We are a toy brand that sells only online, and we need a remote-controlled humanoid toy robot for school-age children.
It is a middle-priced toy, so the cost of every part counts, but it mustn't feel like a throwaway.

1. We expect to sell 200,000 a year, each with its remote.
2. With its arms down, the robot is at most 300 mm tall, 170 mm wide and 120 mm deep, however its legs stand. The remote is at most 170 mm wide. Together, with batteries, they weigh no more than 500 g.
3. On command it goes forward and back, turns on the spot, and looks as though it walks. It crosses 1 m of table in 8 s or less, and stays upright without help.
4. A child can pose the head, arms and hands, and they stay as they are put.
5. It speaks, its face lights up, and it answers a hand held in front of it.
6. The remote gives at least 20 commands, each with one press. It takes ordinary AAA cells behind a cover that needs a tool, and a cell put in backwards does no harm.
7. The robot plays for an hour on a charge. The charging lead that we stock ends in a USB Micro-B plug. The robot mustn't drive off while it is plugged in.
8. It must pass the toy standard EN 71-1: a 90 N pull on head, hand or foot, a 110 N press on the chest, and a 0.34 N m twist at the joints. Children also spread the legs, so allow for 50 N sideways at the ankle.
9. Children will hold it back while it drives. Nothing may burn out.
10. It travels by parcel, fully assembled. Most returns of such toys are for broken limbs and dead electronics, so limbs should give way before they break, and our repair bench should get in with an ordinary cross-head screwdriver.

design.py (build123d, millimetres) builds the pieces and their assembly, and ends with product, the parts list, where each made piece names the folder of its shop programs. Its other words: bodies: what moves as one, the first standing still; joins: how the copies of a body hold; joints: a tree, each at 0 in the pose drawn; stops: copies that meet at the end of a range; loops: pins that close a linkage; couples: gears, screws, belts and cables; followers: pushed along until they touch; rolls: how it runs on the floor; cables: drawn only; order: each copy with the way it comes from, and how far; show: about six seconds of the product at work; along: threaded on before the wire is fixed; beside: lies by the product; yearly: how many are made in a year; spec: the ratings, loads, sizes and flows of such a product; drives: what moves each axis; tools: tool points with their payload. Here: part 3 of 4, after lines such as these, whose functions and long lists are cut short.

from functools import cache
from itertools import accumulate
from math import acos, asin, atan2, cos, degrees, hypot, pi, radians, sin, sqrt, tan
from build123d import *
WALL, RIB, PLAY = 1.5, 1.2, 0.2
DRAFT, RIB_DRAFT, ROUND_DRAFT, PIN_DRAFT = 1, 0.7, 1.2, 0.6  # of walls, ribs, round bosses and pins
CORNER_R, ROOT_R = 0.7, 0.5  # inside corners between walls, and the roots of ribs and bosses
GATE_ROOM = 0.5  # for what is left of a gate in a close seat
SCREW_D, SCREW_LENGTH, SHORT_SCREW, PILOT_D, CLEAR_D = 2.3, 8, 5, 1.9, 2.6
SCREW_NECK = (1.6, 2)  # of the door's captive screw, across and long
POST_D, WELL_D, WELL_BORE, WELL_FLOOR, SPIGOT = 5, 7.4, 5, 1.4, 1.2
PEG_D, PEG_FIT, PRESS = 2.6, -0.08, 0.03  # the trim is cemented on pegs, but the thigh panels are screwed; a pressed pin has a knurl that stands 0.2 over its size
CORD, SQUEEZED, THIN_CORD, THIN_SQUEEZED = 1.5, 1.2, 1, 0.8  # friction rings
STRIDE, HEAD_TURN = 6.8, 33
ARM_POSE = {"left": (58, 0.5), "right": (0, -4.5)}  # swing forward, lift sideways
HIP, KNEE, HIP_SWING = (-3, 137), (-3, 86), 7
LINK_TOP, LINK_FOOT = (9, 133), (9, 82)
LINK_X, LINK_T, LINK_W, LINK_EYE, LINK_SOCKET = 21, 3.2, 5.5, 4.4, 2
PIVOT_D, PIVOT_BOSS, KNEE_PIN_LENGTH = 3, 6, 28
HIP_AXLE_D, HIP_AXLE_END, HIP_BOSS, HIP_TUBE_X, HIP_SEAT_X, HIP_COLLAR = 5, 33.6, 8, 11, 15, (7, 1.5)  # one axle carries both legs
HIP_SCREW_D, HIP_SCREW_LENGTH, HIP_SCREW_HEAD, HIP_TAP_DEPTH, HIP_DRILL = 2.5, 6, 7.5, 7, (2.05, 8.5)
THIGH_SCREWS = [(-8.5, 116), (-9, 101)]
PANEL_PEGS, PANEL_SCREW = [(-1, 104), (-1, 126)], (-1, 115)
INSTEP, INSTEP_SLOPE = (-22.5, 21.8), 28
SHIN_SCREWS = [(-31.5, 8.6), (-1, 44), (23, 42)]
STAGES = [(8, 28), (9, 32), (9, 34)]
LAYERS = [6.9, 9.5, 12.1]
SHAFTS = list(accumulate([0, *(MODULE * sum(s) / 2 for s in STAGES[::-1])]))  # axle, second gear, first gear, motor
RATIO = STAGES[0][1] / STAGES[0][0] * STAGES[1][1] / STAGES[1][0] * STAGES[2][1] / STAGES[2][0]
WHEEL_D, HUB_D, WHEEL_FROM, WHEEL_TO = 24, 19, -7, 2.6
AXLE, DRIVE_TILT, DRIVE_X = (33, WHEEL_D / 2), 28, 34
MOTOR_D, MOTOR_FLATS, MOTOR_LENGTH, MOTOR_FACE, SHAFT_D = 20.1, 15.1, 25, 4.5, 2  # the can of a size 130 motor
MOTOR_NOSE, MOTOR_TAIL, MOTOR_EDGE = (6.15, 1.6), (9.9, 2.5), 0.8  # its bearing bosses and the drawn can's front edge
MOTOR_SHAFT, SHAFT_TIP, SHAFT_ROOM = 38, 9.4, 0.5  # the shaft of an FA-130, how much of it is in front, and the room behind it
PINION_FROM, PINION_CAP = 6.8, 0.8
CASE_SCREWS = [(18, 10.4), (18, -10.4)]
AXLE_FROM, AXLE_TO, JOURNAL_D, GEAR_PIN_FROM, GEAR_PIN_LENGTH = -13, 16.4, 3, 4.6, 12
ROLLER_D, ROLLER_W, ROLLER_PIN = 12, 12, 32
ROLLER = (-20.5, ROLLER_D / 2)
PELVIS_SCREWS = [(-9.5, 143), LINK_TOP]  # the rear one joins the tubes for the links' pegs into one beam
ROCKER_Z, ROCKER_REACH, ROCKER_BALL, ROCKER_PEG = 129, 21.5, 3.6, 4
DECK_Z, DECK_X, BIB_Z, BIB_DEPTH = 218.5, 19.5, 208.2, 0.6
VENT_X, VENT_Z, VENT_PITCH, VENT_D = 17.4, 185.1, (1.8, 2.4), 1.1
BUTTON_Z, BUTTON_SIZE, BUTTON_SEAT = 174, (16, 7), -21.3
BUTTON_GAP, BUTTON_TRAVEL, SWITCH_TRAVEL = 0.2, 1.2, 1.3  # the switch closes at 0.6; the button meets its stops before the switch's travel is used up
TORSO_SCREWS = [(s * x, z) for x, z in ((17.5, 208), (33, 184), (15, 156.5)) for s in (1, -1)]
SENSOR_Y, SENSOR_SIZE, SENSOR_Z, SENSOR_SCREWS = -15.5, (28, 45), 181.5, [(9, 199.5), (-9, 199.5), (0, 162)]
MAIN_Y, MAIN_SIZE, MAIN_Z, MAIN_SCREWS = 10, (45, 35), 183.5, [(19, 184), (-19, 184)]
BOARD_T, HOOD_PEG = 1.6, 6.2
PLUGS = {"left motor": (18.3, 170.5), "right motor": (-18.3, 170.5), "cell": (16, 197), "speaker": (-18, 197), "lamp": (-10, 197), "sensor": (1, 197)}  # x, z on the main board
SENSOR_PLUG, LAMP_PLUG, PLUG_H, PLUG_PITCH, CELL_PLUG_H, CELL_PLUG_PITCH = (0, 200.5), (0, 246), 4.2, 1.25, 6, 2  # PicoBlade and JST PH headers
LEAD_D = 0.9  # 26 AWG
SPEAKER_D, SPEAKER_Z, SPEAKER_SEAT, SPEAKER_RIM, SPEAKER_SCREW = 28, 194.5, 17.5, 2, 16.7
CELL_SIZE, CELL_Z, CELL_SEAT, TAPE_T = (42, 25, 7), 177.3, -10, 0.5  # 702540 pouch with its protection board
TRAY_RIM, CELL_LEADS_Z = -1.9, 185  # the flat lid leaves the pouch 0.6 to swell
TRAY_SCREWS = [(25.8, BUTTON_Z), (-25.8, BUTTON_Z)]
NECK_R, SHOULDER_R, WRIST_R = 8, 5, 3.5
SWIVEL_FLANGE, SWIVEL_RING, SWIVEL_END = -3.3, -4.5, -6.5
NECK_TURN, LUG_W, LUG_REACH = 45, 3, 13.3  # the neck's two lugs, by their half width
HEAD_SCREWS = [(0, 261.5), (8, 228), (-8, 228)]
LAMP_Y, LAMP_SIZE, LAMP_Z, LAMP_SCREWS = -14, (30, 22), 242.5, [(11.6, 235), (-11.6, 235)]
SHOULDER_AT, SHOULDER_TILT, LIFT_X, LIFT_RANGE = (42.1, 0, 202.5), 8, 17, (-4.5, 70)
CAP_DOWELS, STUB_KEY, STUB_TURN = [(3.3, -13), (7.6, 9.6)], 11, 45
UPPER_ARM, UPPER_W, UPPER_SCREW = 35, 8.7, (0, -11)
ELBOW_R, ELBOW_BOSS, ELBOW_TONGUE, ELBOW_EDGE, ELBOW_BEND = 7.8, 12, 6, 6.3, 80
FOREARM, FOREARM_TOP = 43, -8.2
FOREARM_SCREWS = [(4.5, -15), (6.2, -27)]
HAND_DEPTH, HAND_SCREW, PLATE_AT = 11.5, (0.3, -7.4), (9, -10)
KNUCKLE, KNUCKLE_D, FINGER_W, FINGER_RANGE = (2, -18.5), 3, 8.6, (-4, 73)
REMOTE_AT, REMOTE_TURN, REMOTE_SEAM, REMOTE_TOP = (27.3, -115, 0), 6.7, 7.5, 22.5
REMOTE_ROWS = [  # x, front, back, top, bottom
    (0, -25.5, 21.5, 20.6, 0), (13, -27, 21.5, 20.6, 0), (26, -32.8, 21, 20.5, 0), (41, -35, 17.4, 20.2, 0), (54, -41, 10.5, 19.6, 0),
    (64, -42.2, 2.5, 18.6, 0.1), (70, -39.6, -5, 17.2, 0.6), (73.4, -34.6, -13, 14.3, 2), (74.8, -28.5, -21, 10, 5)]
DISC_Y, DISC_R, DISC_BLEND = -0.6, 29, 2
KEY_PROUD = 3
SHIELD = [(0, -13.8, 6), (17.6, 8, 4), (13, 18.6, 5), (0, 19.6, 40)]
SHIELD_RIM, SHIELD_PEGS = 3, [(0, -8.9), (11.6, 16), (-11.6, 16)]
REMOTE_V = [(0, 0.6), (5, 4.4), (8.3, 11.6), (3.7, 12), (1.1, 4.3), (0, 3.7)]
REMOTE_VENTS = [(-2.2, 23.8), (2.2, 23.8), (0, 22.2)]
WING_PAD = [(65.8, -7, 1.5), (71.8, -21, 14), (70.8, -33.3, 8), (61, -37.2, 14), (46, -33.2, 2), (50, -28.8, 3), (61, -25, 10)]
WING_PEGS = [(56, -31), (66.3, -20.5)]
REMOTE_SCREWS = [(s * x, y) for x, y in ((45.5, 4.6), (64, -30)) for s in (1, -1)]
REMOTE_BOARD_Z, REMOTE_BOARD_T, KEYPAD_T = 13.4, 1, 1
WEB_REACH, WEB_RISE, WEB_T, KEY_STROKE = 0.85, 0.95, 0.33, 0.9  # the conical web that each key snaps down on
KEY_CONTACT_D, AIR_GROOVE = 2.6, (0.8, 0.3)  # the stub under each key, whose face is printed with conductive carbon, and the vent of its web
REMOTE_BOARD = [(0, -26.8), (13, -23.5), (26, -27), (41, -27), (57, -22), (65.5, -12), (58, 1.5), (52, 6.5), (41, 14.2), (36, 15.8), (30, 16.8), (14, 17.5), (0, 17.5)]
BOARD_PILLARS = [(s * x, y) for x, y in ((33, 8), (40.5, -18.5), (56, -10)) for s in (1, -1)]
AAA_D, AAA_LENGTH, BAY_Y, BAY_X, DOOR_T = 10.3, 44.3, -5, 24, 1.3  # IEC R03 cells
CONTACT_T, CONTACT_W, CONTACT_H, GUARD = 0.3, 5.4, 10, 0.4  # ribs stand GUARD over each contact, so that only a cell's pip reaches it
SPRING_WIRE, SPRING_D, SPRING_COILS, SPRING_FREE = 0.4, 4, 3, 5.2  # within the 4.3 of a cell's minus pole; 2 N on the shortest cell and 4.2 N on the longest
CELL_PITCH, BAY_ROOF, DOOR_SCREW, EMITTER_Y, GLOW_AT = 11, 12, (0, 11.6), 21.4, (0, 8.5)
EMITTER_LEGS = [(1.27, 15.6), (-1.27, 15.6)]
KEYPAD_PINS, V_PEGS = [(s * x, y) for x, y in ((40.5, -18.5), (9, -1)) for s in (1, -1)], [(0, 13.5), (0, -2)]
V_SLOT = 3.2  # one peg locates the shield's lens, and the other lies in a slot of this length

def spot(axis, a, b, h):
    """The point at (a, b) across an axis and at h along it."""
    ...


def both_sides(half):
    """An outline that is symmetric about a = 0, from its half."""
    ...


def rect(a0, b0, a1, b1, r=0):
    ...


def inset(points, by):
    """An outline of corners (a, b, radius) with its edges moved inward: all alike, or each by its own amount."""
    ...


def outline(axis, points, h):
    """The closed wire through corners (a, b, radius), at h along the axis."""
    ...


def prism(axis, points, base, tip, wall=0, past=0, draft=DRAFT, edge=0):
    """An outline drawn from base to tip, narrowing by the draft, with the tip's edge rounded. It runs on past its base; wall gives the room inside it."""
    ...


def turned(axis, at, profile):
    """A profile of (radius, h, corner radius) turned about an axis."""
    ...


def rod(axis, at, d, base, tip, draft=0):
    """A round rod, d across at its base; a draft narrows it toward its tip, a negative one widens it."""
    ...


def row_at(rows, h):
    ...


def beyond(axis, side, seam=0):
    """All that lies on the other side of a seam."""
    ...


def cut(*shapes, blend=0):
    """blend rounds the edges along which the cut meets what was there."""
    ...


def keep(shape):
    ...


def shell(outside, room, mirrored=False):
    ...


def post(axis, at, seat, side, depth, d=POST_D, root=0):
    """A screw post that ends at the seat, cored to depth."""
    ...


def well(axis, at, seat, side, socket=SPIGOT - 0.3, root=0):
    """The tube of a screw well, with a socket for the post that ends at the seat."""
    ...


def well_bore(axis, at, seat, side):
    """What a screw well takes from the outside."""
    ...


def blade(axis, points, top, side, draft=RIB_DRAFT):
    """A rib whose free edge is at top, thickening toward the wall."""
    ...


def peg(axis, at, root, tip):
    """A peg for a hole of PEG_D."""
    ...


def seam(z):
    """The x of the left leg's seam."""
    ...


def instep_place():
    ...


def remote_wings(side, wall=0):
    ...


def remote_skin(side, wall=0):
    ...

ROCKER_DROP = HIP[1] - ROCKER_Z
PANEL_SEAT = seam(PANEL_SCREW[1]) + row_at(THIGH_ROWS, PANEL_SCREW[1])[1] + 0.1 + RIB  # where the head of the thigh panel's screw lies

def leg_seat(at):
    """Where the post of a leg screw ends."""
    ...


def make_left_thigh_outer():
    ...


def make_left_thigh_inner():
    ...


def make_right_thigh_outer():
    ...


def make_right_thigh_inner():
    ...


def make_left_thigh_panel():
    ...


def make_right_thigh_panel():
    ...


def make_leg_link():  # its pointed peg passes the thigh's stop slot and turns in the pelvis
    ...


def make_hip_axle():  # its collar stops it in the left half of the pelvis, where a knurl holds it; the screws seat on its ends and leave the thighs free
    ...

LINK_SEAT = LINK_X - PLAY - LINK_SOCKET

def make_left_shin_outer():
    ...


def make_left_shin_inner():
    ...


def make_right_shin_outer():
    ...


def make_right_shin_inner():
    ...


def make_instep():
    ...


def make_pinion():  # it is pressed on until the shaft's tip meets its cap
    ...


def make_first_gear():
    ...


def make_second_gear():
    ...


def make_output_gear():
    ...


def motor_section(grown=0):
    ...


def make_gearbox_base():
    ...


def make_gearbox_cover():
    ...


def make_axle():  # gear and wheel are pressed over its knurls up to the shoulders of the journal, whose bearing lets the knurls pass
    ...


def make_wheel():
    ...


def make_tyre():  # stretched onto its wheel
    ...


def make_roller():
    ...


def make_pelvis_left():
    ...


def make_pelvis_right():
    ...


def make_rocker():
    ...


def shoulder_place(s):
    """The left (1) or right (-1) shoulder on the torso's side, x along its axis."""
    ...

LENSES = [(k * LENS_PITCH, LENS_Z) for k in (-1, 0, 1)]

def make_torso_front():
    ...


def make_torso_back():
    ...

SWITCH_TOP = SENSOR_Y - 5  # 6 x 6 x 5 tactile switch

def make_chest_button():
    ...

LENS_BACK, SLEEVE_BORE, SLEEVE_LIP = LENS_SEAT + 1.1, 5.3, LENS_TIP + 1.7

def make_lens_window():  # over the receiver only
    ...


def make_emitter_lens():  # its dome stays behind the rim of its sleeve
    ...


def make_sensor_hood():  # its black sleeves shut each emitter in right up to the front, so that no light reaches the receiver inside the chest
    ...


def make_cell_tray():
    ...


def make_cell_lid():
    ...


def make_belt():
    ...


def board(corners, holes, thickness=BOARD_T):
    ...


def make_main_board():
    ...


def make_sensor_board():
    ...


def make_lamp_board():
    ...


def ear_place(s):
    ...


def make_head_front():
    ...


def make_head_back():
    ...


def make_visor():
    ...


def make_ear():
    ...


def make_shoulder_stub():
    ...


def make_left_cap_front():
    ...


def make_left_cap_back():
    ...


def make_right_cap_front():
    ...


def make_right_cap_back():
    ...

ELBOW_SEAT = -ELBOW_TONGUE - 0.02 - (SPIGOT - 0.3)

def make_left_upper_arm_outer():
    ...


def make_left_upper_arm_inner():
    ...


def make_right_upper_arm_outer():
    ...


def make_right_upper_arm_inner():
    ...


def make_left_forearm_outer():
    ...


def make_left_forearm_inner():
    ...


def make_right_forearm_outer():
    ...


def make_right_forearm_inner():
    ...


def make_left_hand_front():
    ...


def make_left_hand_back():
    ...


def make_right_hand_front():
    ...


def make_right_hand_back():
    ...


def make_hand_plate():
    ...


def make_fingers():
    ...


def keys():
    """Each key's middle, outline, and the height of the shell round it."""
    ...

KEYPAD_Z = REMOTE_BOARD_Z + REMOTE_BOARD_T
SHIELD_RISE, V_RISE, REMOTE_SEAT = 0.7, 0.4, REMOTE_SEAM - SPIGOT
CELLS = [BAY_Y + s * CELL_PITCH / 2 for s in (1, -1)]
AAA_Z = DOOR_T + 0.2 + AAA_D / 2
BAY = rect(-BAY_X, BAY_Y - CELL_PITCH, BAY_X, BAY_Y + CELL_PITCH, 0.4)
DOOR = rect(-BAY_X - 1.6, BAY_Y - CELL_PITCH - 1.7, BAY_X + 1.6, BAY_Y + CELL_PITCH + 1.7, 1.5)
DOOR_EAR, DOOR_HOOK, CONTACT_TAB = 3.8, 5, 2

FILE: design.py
def remote_room(side):
    """What the rooms of the two shells share: the hollow and the emitter's seat."""
    add(beyond("Z", side, REMOTE_SEAM))
    add(remote_skin(side, WALL))
    cut(blade("Z", rect(-4.4, EMITTER_Y - 1.1, 4.4, EMITTER_Y + (2.1 if side < 0 else -0.1)), REMOTE_SEAM + side * 0.05, side))
    add(turned("Y", (0, REMOTE_SEAM), [(0, EMITTER_Y - 2), (2, EMITTER_Y - 2), (2, EMITTER_Y - 0.05), (3, EMITTER_Y - 0.05), (3, EMITTER_Y + 1.05), (2.55, EMITTER_Y + 1.05), (2.55, 31), (0, 31)]))


@cache
def remote_top():
    with BuildPart() as outside:
        add(remote_skin(1))
        add(prism("Z", inset(both_sides(SHIELD), SHIELD_RIM + 0.15), REMOTE_TOP - 0.5, REMOTE_TOP + SHIELD_RISE))
        add(prism("Z", inset(both_sides(REMOTE_V), -0.8), REMOTE_TOP, REMOTE_TOP + SHIELD_RISE + V_RISE, draft=10))
        cut(*(prism("Z", inset(points, -0.25), KEYPAD_Z, 26, draft=0) for _, points, _ in keys()))
        cut(prism("Z", inset(both_sides(REMOTE_V), -0.08), 18, 26, draft=0), *(rod("Z", at, VENT_D, 18, 26) for at in REMOTE_VENTS), *(rod("Z", at, PEG_D, 18, 26) for at in SHIELD_PEGS))
        cut(*(rod("Z", (s * x, y), PEG_D, 14, 26) for x, y in WING_PEGS for s in (1, -1)))
    with BuildPart() as room:
        remote_room(1)
        for at in REMOTE_SCREWS:
            post("Z", at, REMOTE_SEAT, 1, 9.8)
        cut(*(rod("Z", at, 2.4, KEYPAD_Z + KEYPAD_T - 0.1, 30, -ROUND_DRAFT) for at in KEYPAD_PINS), *(peg("Z", at, 30, REMOTE_TOP - WALL - 1.7) for at in V_PEGS))
    return outside.part, room.part


def cell_bay():  # the contacts lie flat on its ends, right up to the roof
    with BuildPart() as bay:
        add(prism("Z", [corner[:2] for corner in BAY], BAY_ROOF, -1, draft=-0.5))
        fillet(bay.faces().sort_by(Axis.Z)[-1].edges().filter_by(Axis.X), CORNER_R)
    return bay.part


@cache
def remote_bottom():
    front = DOOR[0][1]
    with BuildPart() as outside:
        add(remote_skin(-1))
        add(prism("Z", both_sides(REMOTE_BOARD), REMOTE_SEAM - 2, KEYPAD_Z, draft=0))
        cut(prism("Z", inset(DOOR, -0.15), -1, DOOR_T + 0.05, draft=0), cell_bay())
        add([prism("Z", rect(s * (BAY_X - CONTACT_T - GUARD), y + u * (CONTACT_W + PLAY) / 2, s * (BAY_X + 0.5), y + u * ((CONTACT_W + PLAY) / 2 + RIB)), BAY_ROOF, 3, past=0.5, draft=0.5)
             for y in CELLS for s in (1, -1) for u in (1, -1)])
        cut(rod("Z", DOOR_SCREW, WELL_D + 0.4, DOOR_EAR, -1, -ROUND_DRAFT), rod("Z", DOOR_SCREW, PILOT_D, DOOR_EAR - 1, DOOR_EAR + 7.2, PIN_DRAFT))
        cut(prism("Z", rect(-2.8, DOOR[2][1] - 1, 2.8, DOOR_SCREW[1] - 2), -1, DOOR_T + 0.05, draft=0))
        cut(prism("Z", rect(BAY_X, BAY_Y - 2, DOOR[1][0] + 0.15 + GATE_ROOM, BAY_Y + 2, 0.3), -1, DOOR_T + 0.05, draft=0))  # room for the door's gate
        cut(prism("Z", rect(-DOOR_HOOK - 0.2, front - 0.15, DOOR_HOOK + 0.2, front + 3), -1, 3.2, draft=0))
        cut(*(prism("Z", rect(s * (BAY_X - 1), y - CONTACT_TAB / 2 - 0.1, s * BAY_X, y + CONTACT_TAB / 2 + 0.1), BAY_ROOF - 1, KEYPAD_Z + 1, draft=0) for y in CELLS for s in (1, -1)))
        cut(*(well_bore("Z", at, REMOTE_SEAT, -1) for at in REMOTE_SCREWS))
    with BuildPart() as room:
        remote_room(-1)
        cut(prism("Z", inset(DOOR, -WALL), DOOR_T + 0.05 + WALL, -2, draft=-DRAFT), blend=ROOT_R)
        cut(prism("Z", inset(BAY, -1.3), REMOTE_BOARD_Z, -2, draft=-0.5), blend=ROOT_R)
        cut(rod("Z", DOOR_SCREW, WELL_D + 3, DOOR_EAR + 1.3, -2, -ROUND_DRAFT), rod("Z", DOOR_SCREW, 4.6, DOOR_EAR + 8.3, -2, -ROUND_DRAFT))
        add(prism("Z", rect(-DOOR_HOOK - 0.2, front - 4, DOOR_HOOK + 0.2, front - 0.05), WALL, 4, draft=0))
        cut(*(rod("Z", at, 3, REMOTE_BOARD_Z, 0.5, -PIN_DRAFT) for at in BOARD_PILLARS), blend=ROOT_R)
        for at in REMOTE_SCREWS:
            well("Z", at, REMOTE_SEAT, -1, root=ROOT_R)
    return outside.part, room.part


def make_remote_top():
    return shell(*remote_top())


def make_remote_bottom():
    return shell(*remote_bottom())


def make_battery_door():
    front = DOOR[0][1]
    with BuildPart() as door:
        add(prism("Z", DOOR, 0, DOOR_T, draft=0))
        add(rod("Z", DOOR_SCREW, WELL_D, 0, DOOR_EAR, ROUND_DRAFT))
        add(prism("Z", rect(-2.6, DOOR[2][1] - 1, 2.6, DOOR_SCREW[1] - 2), 0, DOOR_T, draft=0))
        add(prism("X", [(front, 0.5), (front + 1.3, 0.5), (front + 1.3, 2.9), (front - 2.6, 2.9), (front - 2.6, WALL + 0.4), (front - 2, WALL + 0.05), (front, WALL + 0.05)], -DOOR_HOOK, DOOR_HOOK, draft=0))
        with Locations(Plane((*DOOR_SCREW, 0), z_dir=(0, 0, -1))):
            CounterBoreHole(PILOT_D / 2, WELL_BORE / 2, DOOR_EAR - WELL_FLOOR)  # the screw cuts its way through, then turns on its neck and stays with the door
    return door.part


POST_HOLES = [(x, y, POST_D + 0.5) for x, y in REMOTE_SCREWS[:2]]
CONTACT_HOLES = [(s * (BAY_X - CONTACT_T / 2), y, CONTACT_TAB + 0.1) for y in CELLS for s in (1, -1)]
EMITTER_HOLES = [(x, y, 0.9) for x, y in EMITTER_LEGS]


def make_remote_board():
    return board(both_sides(REMOTE_BOARD), POST_HOLES + CONTACT_HOLES + EMITTER_HOLES, REMOTE_BOARD_T)


def make_keypad():
    mat, lean = KEYPAD_Z + KEYPAD_T, WEB_REACH / WEB_RISE
    root, under, foot = mat + WEB_RISE, mat + WEB_RISE - 0.15, WEB_REACH - WEB_T * hypot(1, lean)

    def cone(points, *levels):
        return Solid.make_loft([outline("Z", inset(points, -out), z) for out, z in levels], ruled=True)

    with BuildPart() as keypad:
        add(prism("Z", both_sides(REMOTE_BOARD), KEYPAD_Z, mat, draft=0))
        add([prism("Z", points, root, top + KEY_PROUD, draft=1.5, edge=1.2 if len(points) == 3 else 2) for _, points, top in keys()])
        add([cone(points, (WEB_REACH, mat), (0, root)) for _, points, _ in keys()])
        cut(*(cone(points, (foot + 0.15, KEYPAD_Z - 0.5), (foot, mat), (foot - lean * (under - mat), under)) for _, points, _ in keys()))
        add([rod("Z", at, KEY_CONTACT_D + 0.4, under, KEYPAD_Z + KEY_STROKE, 10) for at, _, _ in keys()])
        cut(*(prism("Z", rect(x - AIR_GROOVE[0] / 2, y, x + AIR_GROOVE[0] / 2, DISC_R), KEYPAD_Z - 1, KEYPAD_Z + AIR_GROOVE[1], draft=0) for (x, y), _, _ in keys()))
        cut(rod("Z", GLOW_AT, 7, KEYPAD_Z - 1, KEYPAD_Z + 2), *(rod("Z", (x, y), d, KEYPAD_Z - 1, KEYPAD_Z + 2) for x, y, d in POST_HOLES))
    return keypad.part


def make_shield_rim():
    with BuildPart() as rim:
        add(prism("Z", both_sides(SHIELD), REMOTE_TOP, REMOTE_TOP + 1.6, draft=5, edge=1.1))
        cut(prism("Z", inset(both_sides(SHIELD), SHIELD_RIM), REMOTE_TOP, REMOTE_TOP + 2, past=1, draft=-5))
        for at in SHIELD_PEGS:
            add(peg("Z", at, REMOTE_TOP + 0.4, REMOTE_TOP - 2.2))
    return rim.part


def make_shield_lens():
    under = REMOTE_TOP - WALL
    with BuildPart() as lens:
        add(prism("Z", both_sides([(3, -4.4, 1.5), (9.6, 10, 2), (8.5, 15.9, 2)]), under - 1.2, under))
        add(prism("Z", both_sides(REMOTE_V), under, REMOTE_TOP + SHIELD_RISE + V_RISE, draft=0))
        with BuildSketch(Plane.XY.offset(under)):
            with Locations(V_PEGS[0]):
                Circle(PEG_D / 2)
            with Locations(V_PEGS[1]):
                SlotOverall(V_SLOT, PEG_D, rotation=90)
        extrude(amount=-2, mode=Mode.SUBTRACT)
    return lens.part


@cache
def wing_pad():
    with BuildPart() as outside:
        add(prism("Z", WING_PAD, 10, 25, draft=0))
        keep(remote_wings(1, -1.5))
        top = outside.faces().filter_by(GeomType.BSPLINE).edges()
        fillet([edge for edge in top if top.count(edge) == 1], 1.3)
    with BuildPart() as room:
        add(beyond("Z", 1, 10.5))
        add(remote_wings(1, -0.1))
        cut(*(peg("Z", at, 25, row_at(REMOTE_ROWS, at[0])[3] - 2.8) for at in WING_PEGS))
    return outside.part, room.part


def make_right_wing_pad():
    return shell(*wing_pad())


def make_left_wing_pad():
    return shell(*wing_pad(), mirrored=True)


SPRING_LENGTH = 2 * (BAY_X - CONTACT_T) - AAA_LENGTH


def make_cell_contact():  # it lies in x and y with its tab toward +y
    with BuildPart() as contact:
        with BuildSketch():
            RectangleRounded(CONTACT_W, CONTACT_H, 0.6, align=(Align.CENTER, Align.MIN))
            Rectangle(CONTACT_TAB, CONTACT_H + KEYPAD_Z - BAY_ROOF, align=(Align.CENTER, Align.MIN))
        extrude(amount=CONTACT_T)
    return contact.part


def make_cell_spring():
    with BuildPart() as spring:
        with BuildSketch():
            Circle(SPRING_D / 2)
            Circle(SPRING_D / 2 - SPRING_WIRE, mode=Mode.SUBTRACT)
        extrude(amount=SPRING_LENGTH)
    return spring.part


# ================================================================ Bought parts
def bought(profile):
    with BuildPart() as part:
        add(turned("Z", (0, 0), profile))
    return part.part


def screw(length, flange=0, neck=0):
    """Pan head self-tapping screw for plastics; a captive one has a neck."""
    r = SCREW_D / 2
    top = [(r, -neck), (SCREW_NECK[0] / 2, -neck), (SCREW_NECK[0] / 2, 0)] if neck else [(r, 0)]
    return pan_head([(0.25, -length), (r, 0.8 * SCREW_D - length), *top], flange)


def make_hip_screw():
    r = HIP_SCREW_D / 2
    return pan_head([(r - 0.25, -HIP_SCREW_LENGTH), (r, 0.25 - HIP_SCREW_LENGTH), (r, 0)], HIP_SCREW_HEAD / 2)


def pan_head(shank, flange):
    head = [(flange, 0), (flange, 0.5), (2.2, 0.5)] if flange else [(2.2, 0)]
    with BuildPart() as part:
        add(turned("Z", (0, 0), [(0, shank[0][1]), *shank, *head, (2.2, 1.1), (1.45, 1.9), (0, 1.9)]))
        with Locations((0, 0, 1.9)):
            for turn in (0, 90):
                Box(2.2, 0.5, 2, rotation=(0, 0, turn), mode=Mode.SUBTRACT)
    return part.part


def dowel_pin(d, length):
    return bought([(0, 0), (0.4 * d, 0), (d / 2, 0.1 * d), (d / 2, length - 0.1 * d), (0.4 * d, length), (0, length)])


def o_ring(bore, cord=CORD):
    with BuildPart() as ring:
        Torus((bore + cord) / 2, cord / 2)
    return ring.part


MOTOR_TABS = [(MOTOR_FLATS / 2 + 0.6, s * 3.5, 2 - MOTOR_LENGTH) for s in (1, -1)]


def make_motor():
    with BuildPart() as can:
        extrude(motor_section(), amount=MOTOR_LENGTH, dir=(0, 0, -1))
        fillet(can.faces().sort_by(Axis.Z)[-1].edges(), MOTOR_EDGE)
        add(rod("Z", (0, 0), MOTOR_TAIL[0], -1, -MOTOR_LENGTH - MOTOR_TAIL[1]))
        add(rod("Z", (0, 0), MOTOR_NOSE[0], -1, MOTOR_NOSE[1]))
        with Locations(*MOTOR_TABS):
            Box(1.4, 1.6, 2.4)
        cut(rod("Z", (0, 0), SHAFT_D + 0.06, -MOTOR_SHAFT, SHAFT_TIP))
    return can.part

def make_motor_shaft():
    r, tail = SHAFT_D / 2, SHAFT_TIP - MOTOR_SHAFT
    return bought([(0, tail), (r - 0.2, tail), (r, tail + 0.2), (r, SHAFT_TIP - 0.2), (r - 0.2, SHAFT_TIP), (0, SHAFT_TIP)])


SPEAKER_TAB = (2, 10.5, 3)


def make_speaker():
    r = SPEAKER_D / 2
    with BuildPart() as speaker:
        add(turned("Z", (0, 0), [(0, 0.6), (r - 2, 0.6), (r - 1.4, 0), (r, 0), (r, SPEAKER_RIM), (r - 2.4, SPEAKER_RIM), (6.5, 3.2), (6.5, 4.8, 0.4), (0, 4.8)]))
        with Locations(*((s * SPEAKER_TAB[0], *SPEAKER_TAB[1:]) for s in (1, -1))):
            Box(1.8, 1.8, 1.4, align=(Align.CENTER, Align.CENTER, Align.MAX))
    return speaker.part


def make_cell():
    with BuildPart() as cell:
        Box(*CELL_SIZE, align=(Align.CENTER, Align.CENTER, Align.MIN))
        fillet(cell.edges(), 1)
    return cell.part


def make_foam_tape():
    with BuildPart() as tape:
        Box(CELL_SIZE[0] - 1, CELL_SIZE[1] - 4, TAPE_T, align=(Align.CENTER, Align.CENTER, Align.MIN))
    return tape.part


def make_switch():
    with BuildPart() as switch:
        Box(6, 6, 3.5, align=(Align.CENTER, Align.CENTER, Align.MIN))
        cut(rod("Z", (0, 0), 3.6, 1.5, 4))
    return switch.part


def make_switch_plunger():
    return bought([(0, 1.5 + SWITCH_TRAVEL), (1.75, 1.5 + SWITCH_TRAVEL), (1.75, SENSOR_Y - SWITCH_TOP, 0.2), (0, SENSOR_Y - SWITCH_TOP)])


def make_emitter():
    with BuildPart() as led:
        add(turned("Z", (0, 0), [(0, 0), (2.9, 0), (2.9, 1), (2.5, 1), (2.5, 8.6, 2.35), (0, 8.6)]))
        reach, rise, t = EMITTER_Y - EMITTER_LEGS[0][1], KEYPAD_Z - REMOTE_SEAM, 0.25
        for x, _ in EMITTER_LEGS:
            add(prism("X", [(t, 0.5), (t, -reach - t, 1), (-rise, -reach - t), (-rise, t - reach), (-t, t - reach, 0.5), (-t, 0.5)], x - t, x + t, draft=0))
    return led.part


def make_aaa_cell():
    r = AAA_D / 2
    return bought([(0, 0), (r - 0.4, 0), (r, 0.5), (r, 42.6), (r - 0.4, 43.1), (1.85, 43.1), (1.85, AAA_LENGTH), (0, AAA_LENGTH)])


# ================================================================ Where everything stands
SIDES = {"left": 1, "right": -1}
THIGH_LENGTH = HIP[1] - KNEE[1]
TRUNK = Pos(0, 0, -THIGH_LENGTH * (1 - cos(radians(STRIDE))))
STEP = round(2 * THIGH_LENGTH * sin(radians(STRIDE)), 1)
HEAD = TRUNK * Rot(0, 0, HEAD_TURN)
ROCKER = TRUNK * Pos(0, HIP[0], ROCKER_Z) * Rot(0, 0, degrees(asin(ROCKER_DROP * sin(radians(STRIDE)) / ROCKER_REACH)))
REMOTE = Pos(REMOTE_AT) * Rot(0, 0, REMOTE_TURN)


def swung(at, angle):
    return Pos(0, *at) * Rot(angle, 0, 0) * Pos(0, -at[0], -at[1])


def facing(axis, at, h, way, s=1):
    """The place at (a, b) and h along an axis whose z points that way along it; s = -1 mirrors it to the right side."""
    p, d = spot(axis, *at, h), spot(axis, 0, 0, way)
    return Plane((s * p.X, p.Y, p.Z), z_dir=(s * d.X, d.Y, d.Z)).location


def upright(y, z):
    """A board or the cell in the trunk, its top side to the front."""
    return Pos(0, y, z) * Rot(90, 0, 0)


THIGH = {s: TRUNK * swung(HIP, s * STRIDE) for s in (1, -1)}
LINK = {s: TRUNK * swung(LINK_TOP, s * STRIDE) * Plane((s * (LINK_X + LINK_T), *LINK_TOP), (0, -s, 0), (-s, 0, 0)).location for s in (1, -1)}
SHIN = {s: Pos(0, s * THIGH_LENGTH * sin(radians(STRIDE)), 0) for s in (1, -1)}
DRIVE = {s: SHIN[s] * Plane((s * DRIVE_X, *AXLE), (0, -cos(radians(DRIVE_TILT)), sin(radians(DRIVE_TILT))), (s, 0, 0)).location for s in (1, -1)}
INSTEP_AT = {s: SHIN[s] * Pos((s - 1) * seam(INSTEP[1]), 0, 0) * instep_place() for s in (1, -1)}
CAP = {s: TRUNK * shoulder_place(s) * Rot(-ARM_POSE[side][0], 0, 0) for side, s in SIDES.items()}
STUB = {s: CAP[s] * Rot(STUB_TURN, 0, 0) * Rot(0, s * 90, 0) for s in (1, -1)}
UPPER = {s: CAP[s] * Pos(s * LIFT_X, 0, 0) * Rot(0, -s * ARM_POSE[side][1], 0) for side, s in SIDES.items()}
FORE = {s: UPPER[s] * Pos(0, 0, -UPPER_ARM) for s in (1, -1)}
HAND = {s: FORE[s] * Pos(0, 0, -FOREARM) for s in (1, -1)}
FINGERS = {s: HAND[s] * Pos(s * KNUCKLE[0], 0, KNUCKLE[1]) * Rot(0, 0, 90 - s * 90) for s in (1, -1)}
PLATE = {s: HAND[s] * Plane((s * PLATE_AT[0], 0, PLATE_AT[1]), (0, s, 0), (s, 0, 0)).location for s in (1, -1)}
CONTACTS = [REMOTE * Plane((s * BAY_X, y, BAY_ROOF - CONTACT_H), (0, -s, 0), (-s, 0, 0)).location for y in CELLS for s in (1, -1)]

SCREWS = {  # the places of the screws, by what they close
    "torso": [TRUNK * facing("Y", at, SPIGOT + WELL_FLOOR, 1) for at in TORSO_SCREWS],
    "sensor board": [TRUNK * facing("Y", at, SENSOR_Y + BOARD_T, 1) for at in SENSOR_SCREWS],
    "main board": [TRUNK * facing("Y", at, MAIN_Y - BOARD_T, -1) for at in MAIN_SCREWS],
    "head": [HEAD * facing("Y", at, SPIGOT + WELL_FLOOR, 1) for at in HEAD_SCREWS],
    "lamp board": [HEAD * facing("Y", at, LAMP_Y + BOARD_T, 1) for at in LAMP_SCREWS],
    "pelvis": [TRUNK * facing("X", at, -SPIGOT - WELL_FLOOR, -1) for at in PELVIS_SCREWS],
    "remote": [REMOTE * facing("Z", at, REMOTE_SEAT - WELL_FLOOR, -1) for at in REMOTE_SCREWS],
    "cell box": [TRUNK * facing("Y", at, TRAY_RIM + RIB, 1) for at in TRAY_SCREWS],
}
for side, s in SIDES.items():
    SCREWS[f"{side} thigh"] = [THIGH[s] * facing("X", at, leg_seat(at) - WELL_FLOOR, -1, s) for at in THIGH_SCREWS]
    SCREWS[f"{side} thigh panel"] = [THIGH[s] * facing("X", PANEL_SCREW, PANEL_SEAT, 1, s)]
    SCREWS[f"{side} shin"] = [SHIN[s] * facing("X", at, seat - WELL_FLOOR, -1, s) for at, seat in ((LINK_FOOT, LINK_SEAT), *((at, leg_seat(at)) for at in SHIN_SCREWS))]
    SCREWS[f"{side} gearbox"] = [DRIVE[s] * facing("Z", at, MOTOR_FACE, -1) for at in CASE_SCREWS]
    SCREWS[f"{side} cap"] = [CAP[s] * facing("Y", (LIFT_X, 0), SPIGOT + WELL_FLOOR, 1, s)]
    SCREWS[f"{side} upper arm"] = [UPPER[s] * facing("X", at, seat - WELL_FLOOR, -1, s) for at, seat in (((0, -UPPER_ARM), ELBOW_SEAT), (UPPER_SCREW, -SPIGOT))]
    SCREWS[f"{side} forearm"] = [FORE[s] * facing("X", at, -SPIGOT - WELL_FLOOR, -1, s) for at in FOREARM_SCREWS]
    SCREWS[f"{side} hand"] = [HAND[s] * facing("Y", HAND_SCREW, SPIGOT + WELL_FLOOR, 1, s)]


def screws(group):
    """The names of a group's screws."""
    groups = [name for name, places in SCREWS.items() for _ in places]
    return [f"Screw-{k + 1}" for k, name in enumerate(groups) if name == group]


if __name__ == "__main__":
    both = (1, -1)
    ear, instep, link, hip_screw, stub, fingers, plate, contact = make_ear(), make_instep(), make_leg_link(), make_hip_screw(), make_shoulder_stub(), make_fingers(), make_hand_plate(), make_cell_contact()
    base, cover, pinion, first_gear, second_gear, output_gear = make_gearbox_base(), make_gearbox_cover(), make_pinion(), make_first_gear(), make_second_gear(), make_output_gear()
    axle, wheel, tyre, roller, motor, shaft, aaa_cell = make_axle(), make_wheel(), make_tyre(), make_roller(), make_motor(), make_motor_shaft(), make_aaa_cell()
    long_screw, flange_screw, small_ring, shoulder_ring = screw(SCREW_LENGTH), screw(SHORT_SCREW, 4), o_ring(POST_D), o_ring(2 * SHOULDER_R - 2)
    knee_pin, gear_pin, roller_pin, emitter_lens = dowel_pin(PIVOT_D, KNEE_PIN_LENGTH), dowel_pin(SHAFT_D, GEAR_PIN_LENGTH), dowel_pin(SHAFT_D, ROLLER_PIN), make_emitter_lens()
    assembly = Compound(children=[
        TRUNK * make_torso_front(),  # Torso front-1
        TRUNK * make_torso_back(),  # Torso back-1
        TRUNK * make_belt(),  # Belt-1
        TRUNK * make_chest_button(),  # Chest button-1
        TRUNK * make_lens_window(),  # Lens window-1
        TRUNK * make_sensor_hood(),  # Sensor hood-1
        *[TRUNK * facing("Y", at, SLEEVE_LIP, -1) * emitter_lens for at in LENSES[::2]],  # Emitter lens
        TRUNK * upright(SENSOR_Y + BOARD_T, SENSOR_Z) * make_sensor_board(),  # Sensor board-1
        TRUNK * upright(SENSOR_Y, BUTTON_Z) * make_switch(),  # Button switch-1
        TRUNK * upright(SENSOR_Y, BUTTON_Z) * make_switch_plunger(),  # Switch plunger-1
        TRUNK * upright(MAIN_Y, MAIN_Z) * make_main_board(),  # Main board-1
        TRUNK * make_cell_tray(),  # Cell tray-1
        TRUNK * make_cell_lid(),  # Cell lid-1
        TRUNK * upright(CELL_SEAT + TAPE_T, CELL_Z) * make_foam_tape(),  # Foam tape-1
        TRUNK * upright(CELL_SEAT + TAPE_T + CELL_SIZE[2], CELL_Z) * make_cell(),  # Cell-1
        TRUNK * upright(SPEAKER_SEAT, SPEAKER_Z) * make_speaker(),  # Speaker-1
        *[TRUNK * facing("Y", (s * SPEAKER_SCREW, SPEAKER_Z), SPEAKER_SEAT - SPEAKER_RIM, -1) * flange_screw for s in both],  # Flange screw
        HEAD * make_head_front(),  # Head front-1
        HEAD * make_head_back(),  # Head back-1
        HEAD * make_visor(),  # Visor-1
        *[HEAD * ear_place(s) * ear for s in both],  # Ear
        HEAD * upright(LAMP_Y + BOARD_T, LAMP_Z) * make_lamp_board(),  # Lamp board-1
        HEAD * Pos(0, 0, DECK_Z + SWIVEL_RING) * o_ring(2 * NECK_R - 2),  # Neck ring-1
        TRUNK * make_pelvis_left(),  # Pelvis left-1
        TRUNK * make_pelvis_right(),  # Pelvis right-1
        ROCKER * make_rocker(),  # Rocker-1
        TRUNK * facing("X", HIP, 0, 1) * make_hip_axle(),  # Hip axle-1
        *[TRUNK * facing("X", HIP, HIP_AXLE_END, 1, s) * hip_screw for s in both],  # Hip screw
        THIGH[1] * make_left_thigh_outer(),  # Left thigh outer-1
        THIGH[1] * make_left_thigh_inner(),  # Left thigh inner-1
        THIGH[1] * make_left_thigh_panel(),  # Left thigh panel-1
        THIGH[-1] * make_right_thigh_outer(),  # Right thigh outer-1
        THIGH[-1] * make_right_thigh_inner(),  # Right thigh inner-1
        THIGH[-1] * make_right_thigh_panel(),  # Right thigh panel-1
        *[LINK[s] * link for s in both],  # Leg link
        SHIN[1] * make_left_shin_outer(),  # Left shin outer-1
        SHIN[1] * make_left_shin_inner(),  # Left shin inner-1
        SHIN[-1] * make_right_shin_outer(),  # Right shin outer-1
        SHIN[-1] * make_right_shin_inner(),  # Right shin inner-1
        *[INSTEP_AT[s] * instep for s in both],  # Instep
        *[SHIN[s] * facing("X", KNEE, seam(KNEE[1]) - KNEE_PIN_LENGTH / 2, 1, s) * knee_pin for s in both],  # Knee pin
        *[SHIN[s] * facing("X", ROLLER, DRIVE_X, 1, s) * roller for s in both],  # Roller
        *[SHIN[s] * facing("X", ROLLER, DRIVE_X - ROLLER_PIN / 2, 1, s) * roller_pin for s in both],  # Roller pin
        *[DRIVE[s] * base for s in both],  # Gearbox base
        *[DRIVE[s] * cover for s in both],  # Gearbox cover
        *[DRIVE[s] * Pos(SHAFTS[3], 0, MOTOR_FACE) * motor for s in both],  # Motor
        *[DRIVE[s] * Pos(SHAFTS[3], 0, MOTOR_FACE) * shaft for s in both],  # Motor shaft
        *[DRIVE[s] * Pos(SHAFTS[3], 0, PINION_FROM) * pinion for s in both],  # Pinion
        *[DRIVE[s] * Pos(SHAFTS[2], 0, LAYERS[0]) * first_gear for s in both],  # First gear
        *[DRIVE[s] * Pos(SHAFTS[1], 0, LAYERS[1]) * second_gear for s in both],  # Second gear
        *[DRIVE[s] * Pos(0, 0, LAYERS[2]) * output_gear for s in both],  # Output gear
        *[DRIVE[s] * Pos(x, 0, GEAR_PIN_FROM) * gear_pin for s in both for x in SHAFTS[1:3]],  # Gear pin
        *[DRIVE[s] * axle for s in both],  # Axle
        *[DRIVE[s] * wheel for s in both],  # Wheel
        *[DRIVE[s] * tyre for s in both],  # Tyre
        *[STUB[s] * stub for s in both],  # Shoulder stub
        *[STUB[s] * Pos(0, 0, SWIVEL_RING) * shoulder_ring for s in both],  # Shoulder ring
        CAP[1] * make_left_cap_front(),  # Left cap front-1
        CAP[1] * make_left_cap_back(),  # Left cap back-1
        CAP[-1] * make_right_cap_front(),  # Right cap front-1
        CAP[-1] * make_right_cap_back(),  # Right cap back-1
        UPPER[1] * make_left_upper_arm_outer(),  # Left upper arm outer-1
        UPPER[1] * make_left_upper_arm_inner(),  # Left upper arm inner-1
        UPPER[-1] * make_right_upper_arm_outer(),  # Right upper arm outer-1
        UPPER[-1] * make_right_upper_arm_inner(),  # Right upper arm inner-1
        FORE[1] * make_left_forearm_outer(),  # Left forearm outer-1
        FORE[1] * make_left_forearm_inner(),  # Left forearm inner-1
        FORE[-1] * make_right_forearm_outer(),  # Right forearm outer-1
        FORE[-1] * make_right_forearm_inner(),  # Right forearm inner-1
        HAND[1] * make_left_hand_front(),  # Left hand front-1
        HAND[1] * make_left_hand_back(),  # Left hand back-1
        HAND[-1] * make_right_hand_front(),  # Right hand front-1
        HAND[-1] * make_right_hand_back(),  # Right hand back-1
        *[FINGERS[s] * fingers for s in both],  # Fingers
        *[PLATE[s] * plate for s in both],  # Hand plate
        *[CAP[s] * facing("Y", (LIFT_X, 0), -UPPER_W - SQUEEZED / 2, 1, s) * small_ring for s in both],  # Arm ring
        *[FORE[s] * facing("X", (0, 0), ELBOW_TONGUE + SQUEEZED / 2, 1, s) * small_ring for s in both],  # Arm ring
        *[HAND[s] * Pos(0, 0, -SWIVEL_RING) * small_ring for s in both],  # Arm ring
        *[FINGERS[s] * facing("Y", (0, 0), end * (FINGER_W + THIN_SQUEEZED / 2), 1) * o_ring(KNUCKLE_D, THIN_CORD) for s in both for end in both],  # Knuckle ring
        REMOTE * make_remote_top(),  # Remote top-1
        REMOTE * make_remote_bottom(),  # Remote bottom-1
        REMOTE * make_keypad(),  # Keypad-1
        REMOTE * make_shield_rim(),  # Shield rim-1
        REMOTE * make_shield_lens(),  # Shield lens-1
        REMOTE * make_left_wing_pad(),  # Left wing pad-1
        REMOTE * make_right_wing_pad(),  # Right wing pad-1
        REMOTE * Pos(0, 0, REMOTE_BOARD_Z) * make_remote_board(),  # Remote board-1
        REMOTE * Pos(0, EMITTER_Y, REMOTE_SEAM) * Rot(-90, 0, 0) * make_emitter(),  # Emitter-1
        *[place * contact for place in CONTACTS],  # Cell contact
        *[REMOTE * facing("X", (y, AAA_Z), s * (CONTACT_T - BAY_X), s) * make_cell_spring() for y, s in zip(CELLS, both)],  # Cell spring
        *[REMOTE * facing("X", (y, AAA_Z), s * (BAY_X - CONTACT_T - AAA_LENGTH), s) * aaa_cell for y, s in zip(CELLS, both)],  # AAA cell
        REMOTE * make_battery_door(),  # Battery door-1
        REMOTE * facing("Z", DOOR_SCREW, DOOR_EAR - WELL_FLOOR, -1) * screw(SCREW_LENGTH, neck=SCREW_NECK[1]),  # Door screw-1
        *[place * long_screw for places in SCREWS.values() for place in places],  # Screw
    ])


# ================================================================ The product
WHITE, GREEN, BLACK, GREY = "#f3f1ee plastic", "#8fd03c plastic", "#1d1d20 plastic", "#6c7075 plastic"
MADE = {
    ("ABS", WHITE): ["Torso front", "Torso back", "Head front", "Head back", "Pelvis left", "Pelvis right", "Remote top", "Remote bottom", "Battery door", "Cell tray", "Cell lid",
                     *(f"{side} {link} {half}" for side in ("Left", "Right") for link in ("shin", "upper arm", "forearm") for half in ("outer", "inner"))],
    ("PC/ABS", WHITE): [f"{side} thigh {half}" for side in ("Left", "Right") for half in ("outer", "inner")],
    ("ABS", GREEN): ["Belt", "Chest button", "Ear", "Instep", "Hand plate", *(f"{side} {part}" for side in ("Left", "Right") for part in ("cap front", "cap back", "thigh panel"))],
    ("ABS", BLACK): ["Fingers", "Sensor hood", *(f"{side} hand {half}" for side in ("Left", "Right") for half in ("front", "back"))],
    ("ABS", GREY): ["Shield rim", "Left wing pad", "Right wing pad"],
    ("acetal (POM)", "#e8c21a plastic"): ["Gearbox base", "Gearbox cover"],
    ("acetal (POM)", "white plastic"): ["Pinion", "First gear", "Second gear", "Output gear", "Rocker", "Leg link", "Shoulder stub"],
    ("acetal (POM)", BLACK): ["Roller", "Wheel"],
    ("PC", "#14141f plastic"): ["Visor", "Lens window", "Emitter lens"],  # smoked: they pass the lamps' light and infrared
    ("PC", "#e0262a plastic"): ["Shield lens"],
    ("TPE", "black rubber"): ["Tyre"],
    ("silicone", "#1467b0 plastic"): ["Keypad"],  # its keys flex on their webs, with no joints
    ("cold-heading steel C10C", "zinc steel"): ["Axle"],
    ("bolt steel 23MnB4", "zinc steel"): ["Hip axle"],  # tempered to 640 MPa yield
    ("brass C260", "nickel"): ["Cell contact"],
    ("spring steel", "nickel"): ["Cell spring"],
    ("FR4", "green plastic"): ["Main board", "Sensor board", "Lamp board", "Remote board"],
}
MOTOR, SWITCH = "brushed DC motor, size 130, 3.7 V 0.7 A stall, with a knurled shaft and 100 nF across it", "long-travel tactile switch 6 x 6 x 5 with a rubber plunger, closes at 0.6 of its 1.3, 12 V 20 mA"
BOUGHT = {
    "Screw": {"bought": f"TAPPING {SCREW_D}x{SCREW_LENGTH}"},
    "Flange screw": {"bought": "washer-head tapping screw 2.3 x 5, head 8", "material": "mild steel S235", "finish": "zinc steel", "grams": 0.4,
                     "threads": [{"male": True, "d": SCREW_D, "pitch": -1, "from": [0, 0, 0], "to": [0, 0, -SHORT_SCREW]}]},
    "Door screw": {"bought": "captive pan head tapping screw 2.3 x 8 for battery doors, neck 1.6 x 2", "material": "mild steel S235", "finish": "zinc steel", "grams": 0.35,
                   "threads": [{"male": True, "d": SCREW_D, "pitch": -1, "from": [0, 0, -SCREW_NECK[1]], "to": [0, 0, -SCREW_LENGTH]}]},
    "Hip screw": {"bought": "washer-head machine screw M2.5 x 6, 8.8, head 7.5, with a locking patch", "material": "bolt steel 23MnB4", "finish": "zinc steel", "grams": 0.5,
                  "threads": [{"male": True, "d": HIP_SCREW_D, "pitch": 0.45, "from": [0, 0, 0], "to": [0, 0, -HIP_SCREW_LENGTH]}]},
    "Knee pin": {"bought": f"ISO2338 {PIVOT_D}x{KNEE_PIN_LENGTH}"},
    "Gear pin": {"bought": f"ISO2338 {SHAFT_D}x{GEAR_PIN_LENGTH}"},
    "Roller pin": {"bought": f"ISO2338 {SHAFT_D}x{ROLLER_PIN}"},
    "Neck ring": {"bought": f"ORING {2 * NECK_R - 2}x{CORD}"},
    "Shoulder ring": {"bought": f"ORING {2 * SHOULDER_R - 2}x{CORD}"},
    "Arm ring": {"bought": f"ORING {POST_D}x{CORD}"},
    "Knuckle ring": {"bought": f"ORING {KNUCKLE_D}x{THIN_CORD}"},
    "Motor": {"bought": MOTOR, "material": "mild steel S235", "finish": "zinc steel", "grams": 16.5},
    "Motor shaft": {"bought": MOTOR, "material": "steel C45", "finish": "steel", "grams": 0.85},
    "Cell": {"bought": "lithium polymer cell 702540, 3.7 V 700 mAh, with protection board and thermistor", "finish": "#2a5fc0 plastic", "grams": 14},
    "Foam tape": {"bought": "double-sided foam tape, 0.5 thick", "material": "foam", "finish": "grey plastic", "grams": 0.05},
    "Speaker": {"bought": "speaker 28 mm, 8 ohm 0.5 W", "finish": "zinc steel", "grams": 5},
    "Button switch": {"bought": SWITCH, "finish": "black plastic", "grams": 0.2},
    "Switch plunger": {"bought": SWITCH, "finish": "black plastic", "grams": 0.05},
    "Emitter": {"bought": "infrared LED 5 mm, 940 nm, 100 mA", "finish": "clear", "grams": 0.3},
    "AAA cell": {"bought": "CELL AAA"},
}


def point(place, *p):
    return list((place * Pos(*p)).position)


def way(place, *d):
    return list((place * Pos(*d)).position - place.position)


def hinge(name, on, moves, place, at, axis, **more):
    return {"name": name, "type": "hinge", "on": on, "moves": moves, "at": point(place, *at), "axis": way(place, *axis), **more}


def put(names, place=None, d=None, travel=30):
    names = [names] if isinstance(names, str) else names
    return {"put": names, "from": way(place, *d), "travel": travel} if d else {"put": names}


def group(name, *steps):
    return {"group": name, "steps": list(steps)}


def leads(colours, *corners):
    """Wires side by side that sweep round corners of (body, place, point, step from wire to wire)."""
    wires = []
    for n, colour in enumerate(colours):
        at = [Vector(point(place, *(Vector(p) + Vector(step) * (n - (len(colours) - 1) / 2)))) for _, place, p, step in corners]
        shares = [0, *[0.5] * (len(at) - 3), 1]
        through = [[corner[0], list(p + (q - p) * t), list((q - p).normalized())] for corner, p, q, t in zip(corners, at, at[1:], shares)]
        wires.append({"d": LEAD_D, "finish": f"{colour} plastic", "through": through})
    return wires


def run(body, place, step, *points, s=1):
    """Corners on one body; s = -1 mirrors them to the right side."""
    return [(body, place, (s * x, y, z), (s * step[0], *step[1:])) for x, y, z in points]


def plug(name, height=PLUG_H, out=4.5):
    """Where the leads leave a plug of the main board, and a little in front of it."""
    return [(PLUGS[name][0], MAIN_Y - BOARD_T - height - gap, PLUGS[name][1]) for gap in (0, out)]


bodies = {
    "torso": ["Torso front-1", "Torso back-1"],
    "head": ["Head front-1", "Head back-1", "Visor-1", "Ear-1", "Ear-2", "Lamp board-1", "Neck ring-1", *screws("head"), *screws("lamp board")],
    "button": ["Chest button-1"],
    "switch": ["Switch plunger-1"],
    "rocker": ["Rocker-1"],
}
joints = [
    hinge("neck", "torso", "head", TRUNK, (0, 0, DECK_Z), (0, 0, 1), range=[-NECK_TURN - HEAD_TURN, NECK_TURN - HEAD_TURN], holds_by=["Neck ring-1", "Torso front-1"]),
    {"name": "button", "type": "slide", "on": "torso", "moves": "button", "at": point(TRUNK, 0, BUTTON_SEAT, BUTTON_Z), "axis": [0, 1, 0], "range": [0, BUTTON_TRAVEL], "holds_by": "hand"},  # the switch's dome pushes it back
    {"name": "switch", "type": "slide", "on": "torso", "moves": "switch", "at": point(TRUNK, 0, SWITCH_TOP, BUTTON_Z), "axis": [0, 1, 0], "range": [0, SWITCH_TRAVEL]},
    hinge("rocker", "torso", "rocker", ROCKER, (0, 0, 0), (0, 0, 1)),
]
joins = [
    ["Belt-1", "Torso front-1", "glue"], ["Visor-1", "Head front-1", "glue"], ["Button switch-1", "Sensor board-1", "solder"],
    ["Hip axle-1", "Pelvis left-1", "press"],
    ["Foam tape-1", "Cell tray-1", "glue"], ["Cell-1", "Foam tape-1", "glue"],  # the tape sticks by itself
    *([f"Emitter lens-{k}", "Sensor hood-1", "glue"] for k in (1, 2)),
    *([name, "Remote top-1", "glue"] for name in ("Shield rim-1", "Shield lens-1", "Left wing pad-1", "Right wing pad-1")),
    *([name, "Remote board-1", "solder"] for name in ("Emitter-1", *(f"Cell contact-{k}" for k in (1, 2, 3, 4)))),
    ["Cell spring-1", "Cell contact-2", "solder"], ["Cell spring-2", "Cell contact-3", "solder"],
]
stops = [{"joint": "button", "at": 0, "between": ["Chest button-1", "Torso front-1"]}, {"joint": "button", "at": BUTTON_TRAVEL, "between": ["Chest button-1", "Cell tray-1"]},
         {"joint": "switch", "at": SWITCH_TRAVEL, "between": ["Switch plunger-1", "Button switch-1"]},
         *({"joint": "neck", "at": at, "between": ["Head back-1", "Torso back-1"]} for at in joints[0]["range"])]
loops, couples, drives, limbs = [], [], [], []
for k, (side, s) in enumerate(SIDES.items(), 1):
    Side, lift = side.title(), ARM_POSE[side][1]
    back_ring, front_ring = (f"Knuckle ring-{n}" for n in (2 * k - 1, 2 * k)[::s])
    bodies |= {
        f"{side} cap": [f"{Side} cap front-1", f"{Side} cap back-1", f"Shoulder stub-{k}", f"Shoulder ring-{k}", f"Arm ring-{k}", *screws(f"{side} cap")],
        f"{side} upper arm": [f"{Side} upper arm outer-1", f"{Side} upper arm inner-1", f"Arm ring-{k + 2}", *screws(f"{side} upper arm")],
        f"{side} forearm": [f"{Side} forearm outer-1", f"{Side} forearm inner-1", *screws(f"{side} forearm")],
        f"{side} hand": [f"{Side} hand front-1", f"{Side} hand back-1", f"Hand plate-{k}", f"Arm ring-{k + 4}", *screws(f"{side} hand")],
        f"{side} fingers": [f"Fingers-{k}", front_ring, back_ring],
        f"{side} thigh": [f"{Side} thigh outer-1", f"{Side} thigh inner-1", f"{Side} thigh panel-1", *screws(f"{side} thigh"), *screws(f"{side} thigh panel")],
        f"{side} link": [f"Leg link-{k}"],
        f"{side} shin": [f"{Side} shin outer-1", f"{Side} shin inner-1", *(f"{name}-{k}" for name in ("Instep", "Knee pin", "Roller pin", "Gearbox base", "Gearbox cover", "Motor")),
                         f"Gear pin-{2 * k - 1}", f"Gear pin-{2 * k}", *screws(f"{side} shin"), *screws(f"{side} gearbox")],
        f"{side} wheel": [f"{name}-{k}" for name in ("Axle", "Output gear", "Wheel", "Tyre")],
        f"{side} second gear": [f"Second gear-{k}"],
        f"{side} first gear": [f"First gear-{k}"],
        f"{side} rotor": [f"Motor shaft-{k}", f"Pinion-{k}"],
        f"{side} roller": [f"Roller-{k}"],
    }
    hip_range = [s * STRIDE - HIP_SWING, s * STRIDE + HIP_SWING]
    joints += [
        hinge(f"{side} shoulder", "torso", f"{side} cap", CAP[s], (0, 0, 0), (-1, 0, 0), holds_by=[f"Shoulder ring-{k}", "Torso front-1"]),
        hinge(f"{side} arm lift", f"{side} cap", f"{side} upper arm", UPPER[s], (0, 0, 0), (0, -s, 0), range=[a - lift for a in LIFT_RANGE], holds_by=[f"Arm ring-{k}", f"{Side} upper arm outer-1"]),
        hinge(f"{side} elbow", f"{side} upper arm", f"{side} forearm", FORE[s], (0, 0, 0), (-1, 0, 0), range=[0, ELBOW_BEND], holds_by=[f"Arm ring-{k + 2}", f"{Side} forearm outer-1"]),
        hinge(f"{side} wrist", f"{side} forearm", f"{side} hand", HAND[s], (0, 0, 0), (0, 0, s), holds_by=[f"Arm ring-{k + 4}", f"{Side} forearm outer-1"]),
        hinge(f"{side} fingers", f"{side} hand", f"{side} fingers", FINGERS[s], (0, 0, 0), (0, -1, 0), range=list(FINGER_RANGE), holds_by=[front_ring, f"{Side} hand front-1"]),
        # the legs fall to a stop, and the feet's drives carry them from one stop to the other; they stand just short of it
        hinge(f"{side} hip", "torso", f"{side} thigh", TRUNK, (s * seam(HIP[1]), *HIP), (-1, 0, 0), range=hip_range, holds_by="load"),
        hinge(f"{side} knee", f"{side} thigh", f"{side} shin", SHIN[s], (s * seam(KNEE[1]), *KNEE), (1, 0, 0), range=hip_range, holds_by="load"),
        hinge(f"{side} link", "torso", f"{side} link", TRUNK, (s * (LINK_X + LINK_T / 2), *LINK_TOP), (-1, 0, 0)),
        hinge(f"{side} roller", f"{side} shin", f"{side} roller", SHIN[s], (s * DRIVE_X, *ROLLER), (1, 0, 0)),
        *(hinge(f"{side} {name}", f"{side} shin", f"{side} {name}", DRIVE[s], (x, 0, z), (0, 0, s))
          for name, x, z in zip(("wheel", "second gear", "first gear", "rotor"), SHAFTS, ((WHEEL_FROM + WHEEL_TO) / 2, LAYERS[1], LAYERS[0], MOTOR_FACE))),
    ]
    ends = {joint["name"]: joint.get("range") for joint in joints}
    stops += [{"joint": f"{side} {name}", "at": at, "between": pair} for name, pairs in (
        ("arm lift", [[f"{Side} upper arm {half}-1", f"{Side} cap front-1"] for half in ("inner", "outer")]),
        ("elbow", [[f"{Side} forearm outer-1", f"{Side} upper arm outer-1"]] * 2),
        ("hip", [[f"{Side} thigh inner-1", f"Leg link-{k}"]] * 2)) for at, pair in zip(ends[f"{side} {name}"], pairs)]
    loops += [
        {"between": [f"{side} link", f"{side} shin"], "at": point(SHIN[s], s * (LINK_X + LINK_T / 2), *LINK_FOOT), "axis": [1, 0, 0]},
        {"between": [f"{side} thigh", "rocker"], "type": "slot", "at": point(ROCKER, s * ROCKER_REACH, 0, 0), "axis": [1, 0, 0], "along": way(THIGH[s], s * ROCKER_DROP / ROCKER_REACH, 0, 1)},  # a ball that slides two ways in its socket
    ]
    couples += [
        {"follows": f"{side} second gear", "drive": f"{side} wheel", "ratio": -STAGES[2][1] / STAGES[2][0], "between": [f"Second gear-{k}", f"Output gear-{k}"]},
        {"follows": f"{side} first gear", "drive": f"{side} second gear", "ratio": -STAGES[1][1] / STAGES[1][0], "between": [f"First gear-{k}", f"Second gear-{k}"]},
        {"follows": f"{side} rotor", "drive": f"{side} first gear", "ratio": -STAGES[0][1] / STAGES[0][0], "between": [f"Pinion-{k}", f"First gear-{k}"]},
    ]
    drives.append({"joint": f"{side} wheel", "by": [f"Motor-{k}", f"Motor shaft-{k}"], "rated": 0.01, "peak": 0.027, "speed": round(6000 * 6 / RATIO)})  # the peak is that at the bridge's limit of 0.42 A
    joins += [
        [f"Hand plate-{k}", f"{Side} hand front-1", "glue"],
        [f"Pinion-{k}", f"Motor shaft-{k}", "press"], [f"Output gear-{k}", f"Axle-{k}", "press"], [f"Wheel-{k}", f"Axle-{k}", "press"],
        [f"Tyre-{k}", f"Wheel-{k}", "press"],  # it is stretched on by 3%
    ]
    out, drive, hand, cap = (s, 0, 0), DRIVE[s], HAND[s], CAP[s]
    inward, up, down, back = (-s, 0, 0), (0, 0, 1), (0, 0, -1), (0, 1, 0)
    limbs += [
        group(f"{side} axle", put(f"Axle-{k}"), put(f"Output gear-{k}", drive, up)),
        group(f"{side} tyred wheel", put(f"Wheel-{k}"), put(f"Tyre-{k}", drive, up)),
        group(f"{side} motor", put([f"Motor-{k}", f"Motor shaft-{k}"]), put(f"Pinion-{k}", drive, up)),  # the press bears on the shaft's tail
        group(f"{side} drive", put(f"Gearbox base-{k}"), put([f"Gear pin-{2 * k - 1}", f"Gear pin-{2 * k}"], drive, up), put(f"@{side} motor", drive, down),
              put(f"First gear-{k}", drive, up), put(f"Second gear-{k}", drive, up), put(f"@{side} axle", drive, up, 40),
              put(f"@{side} tyred wheel", drive, down, 40),  # the press bears on the axle's other end, which is still bare
              put(f"Gearbox cover-{k}", drive, up), put(screws(f"{side} gearbox"), drive, down)),
        group(f"{side} leg", put(f"{Side} shin outer-1"), put([f"Knee pin-{k}", f"Roller pin-{k}", f"Instep-{k}"], TRUNK, inward, 45), put(f"Roller-{k}", TRUNK, inward, 40),
              put(f"@{side} drive", TRUNK, inward, 50), put(f"{Side} thigh outer-1", TRUNK, inward, 50), put(f"Leg link-{k}", TRUNK, inward),  # the motor's leads are now laid in the open leg
              put(f"{Side} thigh inner-1", TRUNK, inward), put(screws(f"{side} thigh"), TRUNK, inward), put(f"{Side} shin inner-1", TRUNK, inward, 45), put(screws(f"{side} shin"), TRUNK, inward, 35)),
        group(f"{side} fist", put(f"{Side} hand front-1"), put(front_ring, hand, back), put(f"Fingers-{k}", hand, back), put(back_ring, hand, back),
              put(f"{Side} hand back-1", hand, back), put(screws(f"{side} hand"), hand, back),
              put(f"Hand plate-{k}", hand, out), put(f"Arm ring-{k + 4}", hand, up)),
        group(f"{side} forearm", put(f"{Side} forearm outer-1"), put(f"@{side} fist", hand, inward), put(f"{Side} forearm inner-1", hand, inward), put(screws(f"{side} forearm"), hand, inward)),
        group(f"{side} lower arm", put(f"{Side} upper arm outer-1"), put(f"Arm ring-{k + 2}", hand, inward), put(f"@{side} forearm", hand, inward),
              put(f"{Side} upper arm inner-1", hand, inward), put(screws(f"{side} upper arm"), hand, inward)),
        group(f"{side} arm", put(f"{Side} cap front-1"), put([f"Arm ring-{k}", f"Shoulder stub-{k}"], cap, back), put(f"@{side} lower arm", cap, back, 40), put(f"{Side} cap back-1", cap, back),
              put(screws(f"{side} cap"), cap, back), put(f"Shoulder ring-{k}", cap, inward)),
    ]

front, back, up, down = (0, -1, 0), (0, 1, 0), (0, 0, 1), (0, 0, -1)
